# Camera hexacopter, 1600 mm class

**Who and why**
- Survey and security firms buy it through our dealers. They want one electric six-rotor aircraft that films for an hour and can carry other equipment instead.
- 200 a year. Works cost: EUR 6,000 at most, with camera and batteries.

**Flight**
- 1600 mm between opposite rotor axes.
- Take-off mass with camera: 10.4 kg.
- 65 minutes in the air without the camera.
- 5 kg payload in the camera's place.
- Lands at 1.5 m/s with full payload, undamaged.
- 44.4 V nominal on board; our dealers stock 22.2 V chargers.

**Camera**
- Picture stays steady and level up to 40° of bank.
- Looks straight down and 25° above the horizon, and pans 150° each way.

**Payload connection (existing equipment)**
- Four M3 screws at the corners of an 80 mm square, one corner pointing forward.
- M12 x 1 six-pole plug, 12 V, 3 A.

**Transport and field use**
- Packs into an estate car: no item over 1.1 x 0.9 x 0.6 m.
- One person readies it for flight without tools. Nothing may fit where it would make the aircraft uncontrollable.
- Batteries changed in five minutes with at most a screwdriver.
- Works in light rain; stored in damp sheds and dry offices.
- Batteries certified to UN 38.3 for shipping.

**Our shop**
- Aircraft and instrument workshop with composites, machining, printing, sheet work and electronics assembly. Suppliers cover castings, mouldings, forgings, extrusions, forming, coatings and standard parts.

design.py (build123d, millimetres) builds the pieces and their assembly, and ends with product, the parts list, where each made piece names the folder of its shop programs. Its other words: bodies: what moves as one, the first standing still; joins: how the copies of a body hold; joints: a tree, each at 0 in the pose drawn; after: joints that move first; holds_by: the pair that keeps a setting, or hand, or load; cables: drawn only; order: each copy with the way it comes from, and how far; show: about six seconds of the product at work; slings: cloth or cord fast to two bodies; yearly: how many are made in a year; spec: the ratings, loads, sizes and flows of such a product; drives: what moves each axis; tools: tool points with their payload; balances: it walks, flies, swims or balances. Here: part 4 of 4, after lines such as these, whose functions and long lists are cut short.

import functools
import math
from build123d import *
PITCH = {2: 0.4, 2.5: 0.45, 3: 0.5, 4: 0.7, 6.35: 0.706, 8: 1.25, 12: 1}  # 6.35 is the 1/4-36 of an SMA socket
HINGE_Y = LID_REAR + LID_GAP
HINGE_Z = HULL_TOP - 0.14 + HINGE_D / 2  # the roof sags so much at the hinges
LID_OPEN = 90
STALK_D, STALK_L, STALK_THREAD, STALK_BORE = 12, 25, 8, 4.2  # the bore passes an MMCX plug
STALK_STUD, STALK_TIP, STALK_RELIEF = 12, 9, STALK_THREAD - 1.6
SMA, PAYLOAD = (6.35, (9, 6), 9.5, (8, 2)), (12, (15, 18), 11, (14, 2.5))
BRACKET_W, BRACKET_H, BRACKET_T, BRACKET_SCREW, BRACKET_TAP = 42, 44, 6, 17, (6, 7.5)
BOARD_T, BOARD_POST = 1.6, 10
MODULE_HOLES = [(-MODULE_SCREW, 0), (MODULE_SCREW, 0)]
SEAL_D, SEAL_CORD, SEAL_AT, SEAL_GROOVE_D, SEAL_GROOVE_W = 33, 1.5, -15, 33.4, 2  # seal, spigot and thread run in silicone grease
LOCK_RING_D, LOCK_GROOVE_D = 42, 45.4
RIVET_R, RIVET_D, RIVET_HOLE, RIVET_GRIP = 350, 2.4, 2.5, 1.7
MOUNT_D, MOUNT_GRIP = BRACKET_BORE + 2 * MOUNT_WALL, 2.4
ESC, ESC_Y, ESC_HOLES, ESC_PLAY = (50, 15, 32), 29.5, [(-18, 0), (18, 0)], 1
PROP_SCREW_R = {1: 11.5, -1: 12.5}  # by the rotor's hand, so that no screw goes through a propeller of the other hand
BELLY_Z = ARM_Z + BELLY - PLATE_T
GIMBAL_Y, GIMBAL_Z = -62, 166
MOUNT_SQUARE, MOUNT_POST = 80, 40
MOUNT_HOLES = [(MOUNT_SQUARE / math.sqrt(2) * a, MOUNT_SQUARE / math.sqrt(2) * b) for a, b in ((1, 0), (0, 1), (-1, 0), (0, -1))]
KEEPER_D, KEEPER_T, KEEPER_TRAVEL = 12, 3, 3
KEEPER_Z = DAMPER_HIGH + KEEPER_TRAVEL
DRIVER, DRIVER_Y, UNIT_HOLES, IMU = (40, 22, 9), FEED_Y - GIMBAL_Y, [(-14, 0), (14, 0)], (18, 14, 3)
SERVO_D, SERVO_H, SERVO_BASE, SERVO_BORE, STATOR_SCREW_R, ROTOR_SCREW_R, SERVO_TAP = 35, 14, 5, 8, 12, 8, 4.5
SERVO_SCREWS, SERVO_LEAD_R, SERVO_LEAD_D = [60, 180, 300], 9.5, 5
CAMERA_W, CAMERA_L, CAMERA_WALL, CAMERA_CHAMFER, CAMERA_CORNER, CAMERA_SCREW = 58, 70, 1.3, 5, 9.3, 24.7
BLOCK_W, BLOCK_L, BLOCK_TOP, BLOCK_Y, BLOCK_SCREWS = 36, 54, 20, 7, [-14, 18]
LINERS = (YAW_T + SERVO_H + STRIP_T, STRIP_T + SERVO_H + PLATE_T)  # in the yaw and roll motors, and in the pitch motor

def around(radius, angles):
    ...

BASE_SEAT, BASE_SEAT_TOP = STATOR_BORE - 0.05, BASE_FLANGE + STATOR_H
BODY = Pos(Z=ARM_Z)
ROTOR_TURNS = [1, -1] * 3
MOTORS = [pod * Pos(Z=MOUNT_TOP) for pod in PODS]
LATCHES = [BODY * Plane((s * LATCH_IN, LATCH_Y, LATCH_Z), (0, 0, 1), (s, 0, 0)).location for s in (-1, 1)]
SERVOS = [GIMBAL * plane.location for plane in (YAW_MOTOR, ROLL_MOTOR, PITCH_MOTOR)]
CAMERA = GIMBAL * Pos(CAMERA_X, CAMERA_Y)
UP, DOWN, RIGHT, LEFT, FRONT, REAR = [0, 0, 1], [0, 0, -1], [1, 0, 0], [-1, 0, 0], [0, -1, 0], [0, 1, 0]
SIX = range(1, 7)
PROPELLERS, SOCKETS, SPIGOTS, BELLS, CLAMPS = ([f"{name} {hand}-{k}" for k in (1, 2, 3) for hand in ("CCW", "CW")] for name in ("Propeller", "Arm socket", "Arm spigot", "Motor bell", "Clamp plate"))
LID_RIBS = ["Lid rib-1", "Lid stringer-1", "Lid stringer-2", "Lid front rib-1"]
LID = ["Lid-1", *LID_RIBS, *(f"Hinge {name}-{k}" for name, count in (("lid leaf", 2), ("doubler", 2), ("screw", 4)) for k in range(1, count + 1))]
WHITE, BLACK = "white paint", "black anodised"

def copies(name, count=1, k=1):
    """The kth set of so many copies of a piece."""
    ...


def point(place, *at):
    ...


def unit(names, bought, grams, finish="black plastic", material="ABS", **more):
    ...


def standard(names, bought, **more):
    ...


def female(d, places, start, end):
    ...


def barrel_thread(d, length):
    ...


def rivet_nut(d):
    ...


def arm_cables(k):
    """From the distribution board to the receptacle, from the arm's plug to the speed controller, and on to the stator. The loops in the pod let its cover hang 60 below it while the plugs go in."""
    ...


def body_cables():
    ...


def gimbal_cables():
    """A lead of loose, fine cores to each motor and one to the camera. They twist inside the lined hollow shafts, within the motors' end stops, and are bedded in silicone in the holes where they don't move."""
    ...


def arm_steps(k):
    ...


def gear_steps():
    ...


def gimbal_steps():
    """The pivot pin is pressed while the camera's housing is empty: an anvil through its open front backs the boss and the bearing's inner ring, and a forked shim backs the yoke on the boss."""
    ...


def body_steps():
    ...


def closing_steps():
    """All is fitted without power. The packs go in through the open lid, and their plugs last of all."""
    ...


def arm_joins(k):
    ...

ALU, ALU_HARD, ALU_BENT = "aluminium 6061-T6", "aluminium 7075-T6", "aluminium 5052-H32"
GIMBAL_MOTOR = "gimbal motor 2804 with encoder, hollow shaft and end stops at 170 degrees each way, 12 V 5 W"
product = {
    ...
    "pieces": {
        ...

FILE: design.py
        **unit("Propeller CCW", f"carbon fibre propeller 27 x 9, anticlockwise, balanced, for 3600 rpm, drilled on a {2 * PROP_SCREW_R[1]:g} mm circle", 80, "#35302b plastic", "carbon fibre"),
        **unit("Propeller CW", f"carbon fibre propeller 27 x 9, clockwise, balanced, for 3600 rpm, drilled on a {2 * PROP_SCREW_R[-1]:g} mm circle", 80, "#35302b plastic", "carbon fibre"),
        **unit("Speed controller", "brushless speed controller 12S 40 A with current limit, coated, on a heat sink", 45, BLACK, ALU, threads=female(3, ESC_HOLES, 0, 6)),
        **unit("Controller plug", "XT30 (2+2) plug, 2 x 30 A and 2 signal contacts", 2, "yellow plastic", "PA6"), **unit("Motor plug", "MR30 plug, 3 x 30 A", 1.5, "yellow plastic", "PA6"),
        **unit("Arm receptacle", "blind-mate connector socket, 2 x 30 A and 2 signal contacts, which float 0.4 each way", 9, "yellow plastic", "PA6"),
        **unit("Arm plug", "blind-mate connector plug, 2 x 30 A and 2 signal contacts", 9, "yellow plastic", "PA6"),
        **unit("Battery", "semi-solid lithium polymer battery 6S 22.2 V 20 Ah 444 Wh, 10 C, with protection board and thermistor", 1750, "#27406b plastic"),
        **unit("Battery strap", "hook-and-loop strap 20 x 350", 6, "black fabric", "fabric"), **unit("Battery plug", "QS8-S anti-spark plug, 150 A", 20, "yellow plastic", "PA6"),
        **unit("Power module", "power module 60 V 200 A with 150 A fuse, current sensor and two QS8 sockets in series", 75, threads=female(3, MODULE_HOLES, 0, 6)),
        **unit("Flight controller", "flight controller 5 V 3 W with gyroscopes, accelerometers and barometer", 60, "orange plastic"),
        **unit("Control receiver", "radio control receiver 2.4 GHz, 5 V 1 W", 20), **unit("Telemetry radio", "telemetry radio 900 MHz, 5 V 3 W", 25),
        **unit("GNSS antenna", "active GNSS antenna with MMCX socket, 5 V 0.1 W", 35, "white plastic", "ASA", threads=female(STALK_THREAD, [(0, 0)], 0, STALK_TIP + 1.5)),
        **unit("GNSS receiver", "GNSS receiver for two antennas, giving position and heading, 5 V 1 W", 15),
        **unit("Control aerial", "whip aerial 2.4 GHz with SMA plug", 6, "black rubber", "TPU", threads=female(SMA[0], [(0, 0)], 0, 3 - SMA[2])),
        **unit("Telemetry aerial", "helical whip aerial 900 MHz with SMA plug", 6, "black rubber", "TPU", threads=female(SMA[0], [(0, 0)], 0, 3 - SMA[2])),
        **unit("Aerial socket", "sealed SMA bulkhead socket", 2.5, "brass", "brass C360", threads=barrel_thread(SMA[0], SMA[2])),
        **unit("Aerial nut", "SMA nut 1/4-36", 0.4, "brass", "brass C360", threads=female(SMA[0], [(0, 0)], 0, SMA[3][1])),
        **unit("Payload socket", "circular panel socket M12 x 1, 6 contacts of 4 A, with side lead", 6, threads=barrel_thread(PAYLOAD[0], PAYLOAD[2])),
        **unit("Payload nut", "panel nut M12 x 1", 1.2, "chrome", "brass C360", threads=female(PAYLOAD[0], [(0, 0)], 0, PAYLOAD[3][1])),
        **unit("Payload plug", "circular right-angle plug M12 x 1, 6 contacts of 4 A", 8, threads=female(PAYLOAD[0], [(0, 0)], 0, 3 - PAYLOAD[2])),  # one piece with its coupling ring
        **unit("Pilot camera", "bullet camera 8 mm, 12 V 0.5 W", 4), **unit("Status lamp", "RGB LED indicator 10 mm, 5 V 0.3 W", 3, "green plastic", "PC"),
        **unit("Gimbal stator", GIMBAL_MOTOR, 24, BLACK, ALU, threads=female(2.5, around(STATOR_SCREW_R, SERVO_SCREWS), 0, SERVO_TAP)),
        **unit("Gimbal rotor", GIMBAL_MOTOR, 16, BLACK, ALU, threads=female(2.5, around(ROTOR_SCREW_R, SERVO_SCREWS), SERVO_H, SERVO_H - SERVO_TAP)),
        **unit("Gimbal controller", "three-axis gimbal controller for motors to 1.5 A, own draw 12 V 2 W", 12, BLACK, ALU, threads=female(3, UNIT_HOLES, 0, 6)),
        **unit("Video transmitter", "video transmitter 5.8 GHz in a finned aluminium case, 12 V 10 W", 24, BLACK, ALU, threads=female(3, UNIT_HOLES, 0, 6)), **unit("Video aerial", "quarter-wave stub aerial 5.8 GHz with MMCX plug", 1.5),
        **unit("Camera IMU", "inertial sensor board with three gyroscopes and three accelerometers, 5 V 0.05 W", 1.5, "green plastic", "FR4"),
        **unit("Camera block", "10x zoom camera module, 1080 lines, 12 V 3 W", 110, threads=female(2.5, [(0, y) for y in BLOCK_SCREWS], CAMERA_WALL - CAMERA_W / 2, CAMERA_WALL - CAMERA_W / 2 + 5)),
        **unit("Camera glass", "coated glass window 42 x 1.5", 5, "clear", "glass"), **unit("Cable liner", f"nylon tube 8 x 7, {LINERS[0]} long", 0.3, material="PA6"),
        **unit("Pitch liner", f"nylon tube 8 x 7, {LINERS[1]} long", 0.3, material="PA6"), **unit("Leg bush", "rubber clamp insert 20 x 24 x 12, 70 Shore A", 2, "black rubber", "rubber EPDM"),
        **unit("Safety pin", "nylon anti-drop pin for hollow damper balls", 0.6, material="PA6", threads=[{"male": True, "d": 3, "pitch": PITCH[3], "from": [0, 0, KEEPER_Z + KEEPER_T + 1], "to": [0, 0, KEEPER_Z]}]),
        **unit("Safety nut", "self-locking nylon disc nut M3, 12 across", 0.4, material="PA6", threads=female(3, [(0, 0)], 0, KEEPER_T)),
        **unit("Lid stay", "braided polyester cord 2 mm, 250 long", 0.8, "black fabric", "fabric"),
        **unit("Damper ball", "hollow gimbal damper ball 17 x 16", 3, "black rubber", "silicone"), **unit("Skid foot", "ribbed tube plug 13", 2, "black rubber", "rubber EPDM"),
        **unit("Pod grommet", "grommet 10 x 5.5 for a 1.5 wall", 0.4, "black rubber", "rubber EPDM"), **unit("Window trim", "rubber edge trim 3 x 3.5 for 1.5 sheet, 550 long", 4.7, "black rubber", "rubber EPDM"),
        **unit("Lid gasket", "self-adhesive soft EPDM foam sealing strip 5 x 4, 5 kPa at a third of squeeze", 3, "white foam", "foam"),
        **unit("Hinge body leaf, Hinge lid leaf", "miniature torque hinge 13 x 32, 0.2 N m", 2, "blackened steel", "stainless steel 304"),
        **unit("Latch barrel, Latch cam, Latch wing", "quarter-turn hook latch 8 mm with detent, sealed stem and loose 22 mm wing", 4, "blackened steel", "zinc"),
        **unit("Rail post", "hexagon standoff M3 x 44, aluminium", 2.3, "aluminium", ALU, threads=female(3, [(0, 0)], 0, BRACKET_H)),
        **unit("Board standoff", "hexagon standoff M3 x 10, aluminium", 0.5, "aluminium", ALU, threads=female(3, [(0, 0)], 0, BOARD_POST)),
        **unit("Mount standoff", "hexagon standoff M3 x 40, aluminium", 2, BLACK, ALU, threads=female(3, [(0, 0)], 0, MOUNT_POST)),
        **unit("Pod nut", "aluminium rivet nut M3", 0.3, **rivet_nut(3)), **unit("Stalk nut", "aluminium rivet nut M8 with a thin head", 1.8, **rivet_nut(STALK_THREAD)),
        **unit("Spar bush, Arm bush", "ribbed cable bush for the mouth of a 38 tube", 0.7, material="LDPE"),
        **unit("Wave washer", "bearing preload wave washer for a 24 bore, 30 N at 1.2 high", 0.2, "blackened steel", "spring steel", flexible=True),
        **standard("Motor bearing outer, Motor bearing inner", "BEARING 6802"), **standard("Pivot bearing outer, Pivot bearing inner", "BEARING 684"),
        **standard("Spigot seal", f"ORING {SEAL_D}x{SEAL_CORD}"), **standard("Collar ring", f"ORING {LOCK_RING_D}x{SEAL_CORD}"),
        **standard("Key pin", "ISO2338 3x8"), **standard("Hand pin", "ISO2338 3x6"), **standard("Receptacle pin", "ISO2338 2x4"), **standard("Pivot pin", "ISO2338 4x10"),
        # Closed-end blind rivets, set from outside
        **standard("Arm rivet", f"RIVET {RIVET_D}x{RIVET_GRIP}", finish="aluminium"), **standard("Mount rivet", f"RIVET {RIVET_D}x{MOUNT_GRIP}", finish="aluminium"),
        **standard("Hinge screw", "ISO4762 M2x6", finish="blackened steel"), **standard("Arm cover screw", "ISO4762 M2x5", finish="blackened steel"),
        # Screws are stainless, some blackened. Each screw in a tapped hole is set with thread locker; hinge screws, stub screws, stalks and the camera's ends are bedded in sealant
        **standard("Stub screw", "ISO7380 M2.5x4", finish="stainless steel"), **standard("Board screw, Belly screw, Tray screw, Ring screw, Module screw, Cover screw, Controller screw, Plate screw, Unit screw", "ISO7380 M3x6"),
        **standard("Standoff screw, Mount screw, Gear screw", "ISO7380 M3x10"), **standard("Propeller screw", "ISO7380 M3x12", finish="stainless steel"), **standard("Tee screw", "ISO7380 M3x20", finish="blackened steel"),
        **standard("Shaft screw", "ISO7380 M4x8"), **standard("Keel screw, Beam screw", "ISO7380 M3x12"), **standard("Motor screw", "ISO4762 M3x8"), **standard("Clamp screw", "ISO4762 M3x12"),
        **standard("Yaw motor screw, Pitch rotor screw, Block screw", "ISO7380 M2.5x5", finish="blackened steel"), **standard("Back screw", "ISO7380 M2.5x6", finish="blackened steel"),
        **standard("Bezel screw", "ISO7380 M2.5x10", finish="blackened steel"), **standard("Roll rotor screw, Pitch motor screw", "ISO7380 M2.5x8", finish="blackened steel"),
        **standard("Yaw rotor screw, Roll motor screw", "ISO7380 M2.5x12", finish="blackened steel"),
    },
    "bodies": {
        "frame": ["Body shell-1"],  # with the arms, which unplug for transport, and the lower damper plate, which floats on rubber
        **{f"rotor {k}": [*(f"{name}-{k}" for name in ("Magnet ring", "Motor shaft", "Bearing spacer", "Shaft cap", "Shaft screw")), BELLS[k - 1], CLAMPS[k - 1], PROPELLERS[k - 1],
                          *copies("Motor bearing inner", 2, k), *copies("Propeller screw", 4, k)] for k in SIX},
        "yaw": ["Gimbal rotor-1", "Yaw arm-1", "Yaw arm cover-1", "Gimbal stator-2", "Cable liner-2", "Motor cap-1", *copies("Arm cover screw", 2), *copies("Yaw rotor screw", 3), *copies("Roll motor screw", 3)],
        "roll": ["Gimbal rotor-2", "Roll yoke-1", "Gimbal stator-3", "Pitch liner-1", "Motor cap-2", "Pivot pin-1", "Pivot bearing inner-1", *copies("Roll rotor screw", 3), *copies("Pitch motor screw", 3)],
        "camera": ["Gimbal rotor-3", "Camera housing-1", "Camera block-1", "Camera IMU-1", "Camera bezel-1", "Camera glass-1", "Camera back-1", "Pivot boss-1", "Pivot bearing outer-1",
                   *copies("Pitch rotor screw", 3), *copies("Block screw", 2), *copies("Bezel screw", 4), *copies("Back screw", 4)],
        "lid": LID,
        "latch 1": ["Latch cam-1", "Latch wing-1"],
        "latch 2": ["Latch cam-2", "Latch wing-2"],
    },
    "joins": [
        *(join for k in SIX for join in arm_joins(k)),
        *([name, "Body shell-1", "glue"] for name in ("Lid gasket-1", "Latch barrel-1", "Latch barrel-2", "Pilot camera-1", "Status lamp-1")),
        *([name, "Body shell-1", "stake"] for name in copies("Stalk nut", 2)),
        *([name, "Lid-1", "glue"] for name in LID_RIBS), *([stringer, "Lid front rib-1", "glue"] for stringer in copies("Lid stringer", 2)),
        *([name, wall, "glue"] for k, wall in ((1, "Lid-1"), (2, "Body shell-1")) for name in copies("Hinge doubler", 2, k)),
        *([f"Lid stay-{k}", f"Lid stringer-{k}", "tie"] for k in (1, 2)),
        *([f"Latch wing-{k}", f"Latch cam-{k}", "glue"] for k in (1, 2)),
        *([web, name, "glue"] for web in copies("Spar web", 2) for k in (1, 4) for name in copies("Root bracket", 2, k)),
        # Double-sided tape, which peels off to change a unit
        *([name, "Frame ring-1", "glue"] for name in ("Controller pad-1", "Control receiver-1", "Telemetry radio-1")), ["Flight controller-1", "Controller pad-1", "glue"],
        ["GNSS receiver-1", "Flight controller-1", "glue"], ["Camera IMU-1", "Camera block-1", "glue"],
        *([f"Battery pad-{k}", "Battery tray-1", "glue"] for k in (1, 2)),
        # Held by their sprung contacts, and pulled by hand
        *([f"Battery plug-{k}", "Power module-1", "press"] for k in (1, 2)), ["Video aerial-1", "Video transmitter-1", "press"],
        *([strap, f"Battery-{k}", "tie"] for k in (1, 2) for strap in copies("Battery strap", 2, k)),  # closed by hook and loop
        *([f"Leg bow-{bow}", f"Skid tee-{k}", "glue"] for k, bow in enumerate((1, 2, 2, 1), 1)),
        *(join for k, bow in enumerate((1, 1, 2, 2), 1) for join in ([f"Leg bow-{bow}", f"Leg bush-{k}", "press"], [f"Leg bush-{k}", f"Leg saddle-{k}", "clamp"])),
        *(join for k in (1, 2, 3, 4) for join in ([f"Skid foot-{k}", f"Skid-{(k + 1) // 2}", "press"], [f"Damper ball-{k}", "Upper damper plate-1", "snap"], [f"Damper ball-{k}", "Lower damper plate-1", "snap"])),
        *([f"Safety pin-{k}", f"Damper ball-{k}", "press"] for k in (1, 2, 3, 4)), ["Yaw arm cover-1", "Yaw arm-1", "glue"],
        *([name, f"Gimbal stator-{k}", "glue"] for k, name in enumerate(("Cable liner-1", "Cable liner-2", "Pitch liner-1"), 1)),
        ["Motor cap-1", "Yaw arm-1", "glue"], ["Motor cap-2", "Roll yoke-1", "glue"],  # silicone, which peels off for service
        ["Camera glass-1", "Camera bezel-1", "glue"], ["Pivot boss-1", "Camera housing-1", "glue"],
        ["Pivot bearing outer-1", "Pivot boss-1", "press"], ["Pivot pin-1", "Roll yoke-1", "press"], ["Pivot bearing inner-1", "Pivot pin-1", "press"],
    ],

    "joints": [
        *({"name": f"rotor {k}", "type": "hinge", "on": "frame", "moves": f"rotor {k}", "at": point(MOTORS[k - 1], 0, 0, BASE_SEAT_TOP), "axis": [0, 0, ROTOR_TURNS[k - 1]]} for k in SIX),
        {"name": "gimbal yaw", "type": "hinge", "on": "frame", "moves": "yaw", "at": point(SERVOS[0], 0, 0, SERVO_BASE), "axis": UP, "range": [-165, 165]},
        {"name": "gimbal roll", "type": "hinge", "on": "yaw", "moves": "roll", "at": point(SERVOS[1], 0, 0, SERVO_BASE), "axis": FRONT, "range": [-45, 45]},
        {"name": "gimbal pitch", "type": "hinge", "on": "roll", "moves": "camera", "at": point(CAMERA, 0, 0, 0), "axis": LEFT, "range": [-90, 45]},
        *({"name": f"latch {k}", "type": "hinge", "on": "frame", "moves": f"latch {k}", "at": point(LATCHES[k - 1], 0, 0, 10), "axis": way, "range": [0, 90], "holds_by": [f"Latch barrel-{k}", f"Latch cam-{k}"]}
          for k, way in ((1, RIGHT), (2, LEFT))),
        {"name": "lid", "type": "hinge", "on": "frame", "moves": "lid", "at": point(BODY, 0, HINGE_Y, HINGE_Z), "axis": LEFT, "range": [0, LID_OPEN], "after": {"latch 1": 90, "latch 2": 90},
         "holds_by": ["Hinge body leaf-1", "Hinge lid leaf-1"]},
    ],
    "slings": [[name, "frame", "lid"] for name in copies("Lid stay", 2)],
    "drives": [
        *({"joint": f"rotor {k}", "by": [f"Stator-{k}", f"Magnet ring-{k}"], "rated": 1.0, "peak": 1.9, "speed": 3000 * 6, "brake": False} for k in SIX),
        *({"joint": f"gimbal {axis}", "by": [f"Gimbal stator-{k}", f"Gimbal rotor-{k}"], "rated": 0.04, "peak": 0.08, "speed": 90, "brake": False} for k, axis in enumerate(("yaw", "roll", "pitch"), 1)),
    ],
    "tools": [{"on": "Belly plate-1", "at": [0, GIMBAL_Y, BELLY_Z], "payload_kg": 5}],
    "balances": True,
    # Supply rails and what they feed
    # 44.4 V (36 to 50.4), 19 A in hover, 119 A peak: six motors at their 700 W and both converters, on empty packs. Two packs in series (200 A), 8 AWG through anti-spark plugs (150 A)
    #   to the power module (200 A, 150 A fuse, current sensor), and three 12 AWG pairs to the board's three XT60 (40 A each, of 60).
    #   Each rotor: XT30 outlet, two 14 AWG leads and a signal pair through spar, arm connector, arm and plug to its 40 A speed controller, which is limited to 19.5 A; three phases through a plug to the stator.
    # 5 V, 2 x 2 A, from the board's two 5.4 V converters through 60 V changeover diodes: the 14-core trunk, with two cores each way, to the flight controller; it also carries the six throttle signals and the volt and current readings.
    #   From the flight controller: the GNSS receiver, the control receiver, the telemetry radio and the status lamp, each by its own cable. One coaxial lead runs to each GNSS antenna and to each radio's aerial.
    # 12 V, 3.5 A (2.6 A with every load at its rating), from the board: to the pilot's camera, and with its video through the payload socket to the gimbal controller.
    #   From there 12 V and video to the transmitter; 6 cores to each motor (3 phases; 5 V, ground and signal of its encoder); and 8 to the camera (12 V, ground, video and its screen,
    #   zoom control; 5 V and the two lines of its IMU). No slip ring: 20 cores twist through the yaw motor, 14 through the roll motor and 8 through the pitch motor.
    # Each lead ends in a keyed or coaxial plug, and those on the board have 60 mm to spare, so that the belly plate can be lowered to pull them
    # There are no brakes and no stop button: the controllers stop on disarming or loss of signal, and the battery plugs isolate.
    "cables": [*(cable for k in range(6) for cable in arm_cables(k)), *body_cables(), *gimbal_cables()],
    "order": [*body_steps(), *gear_steps(), *(step for k in SIX for step in arm_steps(k)), *gimbal_steps(), *closing_steps()],
    "show": [
        {"move": {**{f"rotor {k}": 1080 * n for k in SIX}, **gimbal}, "seconds": 1.5, "steady": True}
        for n, gimbal in enumerate(({"gimbal pitch": -45}, {"gimbal yaw": 110, "gimbal roll": 20, "gimbal pitch": -90}, {"gimbal yaw": -20, "gimbal roll": -25, "gimbal pitch": -20}, {"gimbal yaw": 0, "gimbal roll": 0, "gimbal pitch": 0}), 1)
    ],
    # In aluminium and nylon it weighs 11.6 kg and 0.4 kg of cables, where carbon would be lighter
    # Without the gimbal it hovers on 820 W, so its 888 Wh last the 65 minutes to flat; with it 59, or 47 with a fifth in reserve.
    # The 5 kg payload takes the gimbal's place: 16.4 kg in all, which a rotor carries with 27 N of its 47, and 0.83 N m. Frame and legs are sized for that mass.
    "spec": {"grams": 10400, "volts": 44.4, "watts": 820, "run_hours": 1.08,
             "loads": [{"on": "Motor base-1", "newtons": 50, "way": UP}, {"on": "Motor base-5", "newtons": 50, "way": UP}, {"on": "Belly plate-1", "newtons": 49, "way": DOWN, "at": [MOUNT_HOLES[0][0], GIMBAL_Y, BELLY_Z]},
                       {"on": "Skid tee-1", "newtons": 320, "way": UP}]},  # one leg's share of a landing at 1.5 m/s with the 5 kg payload
}
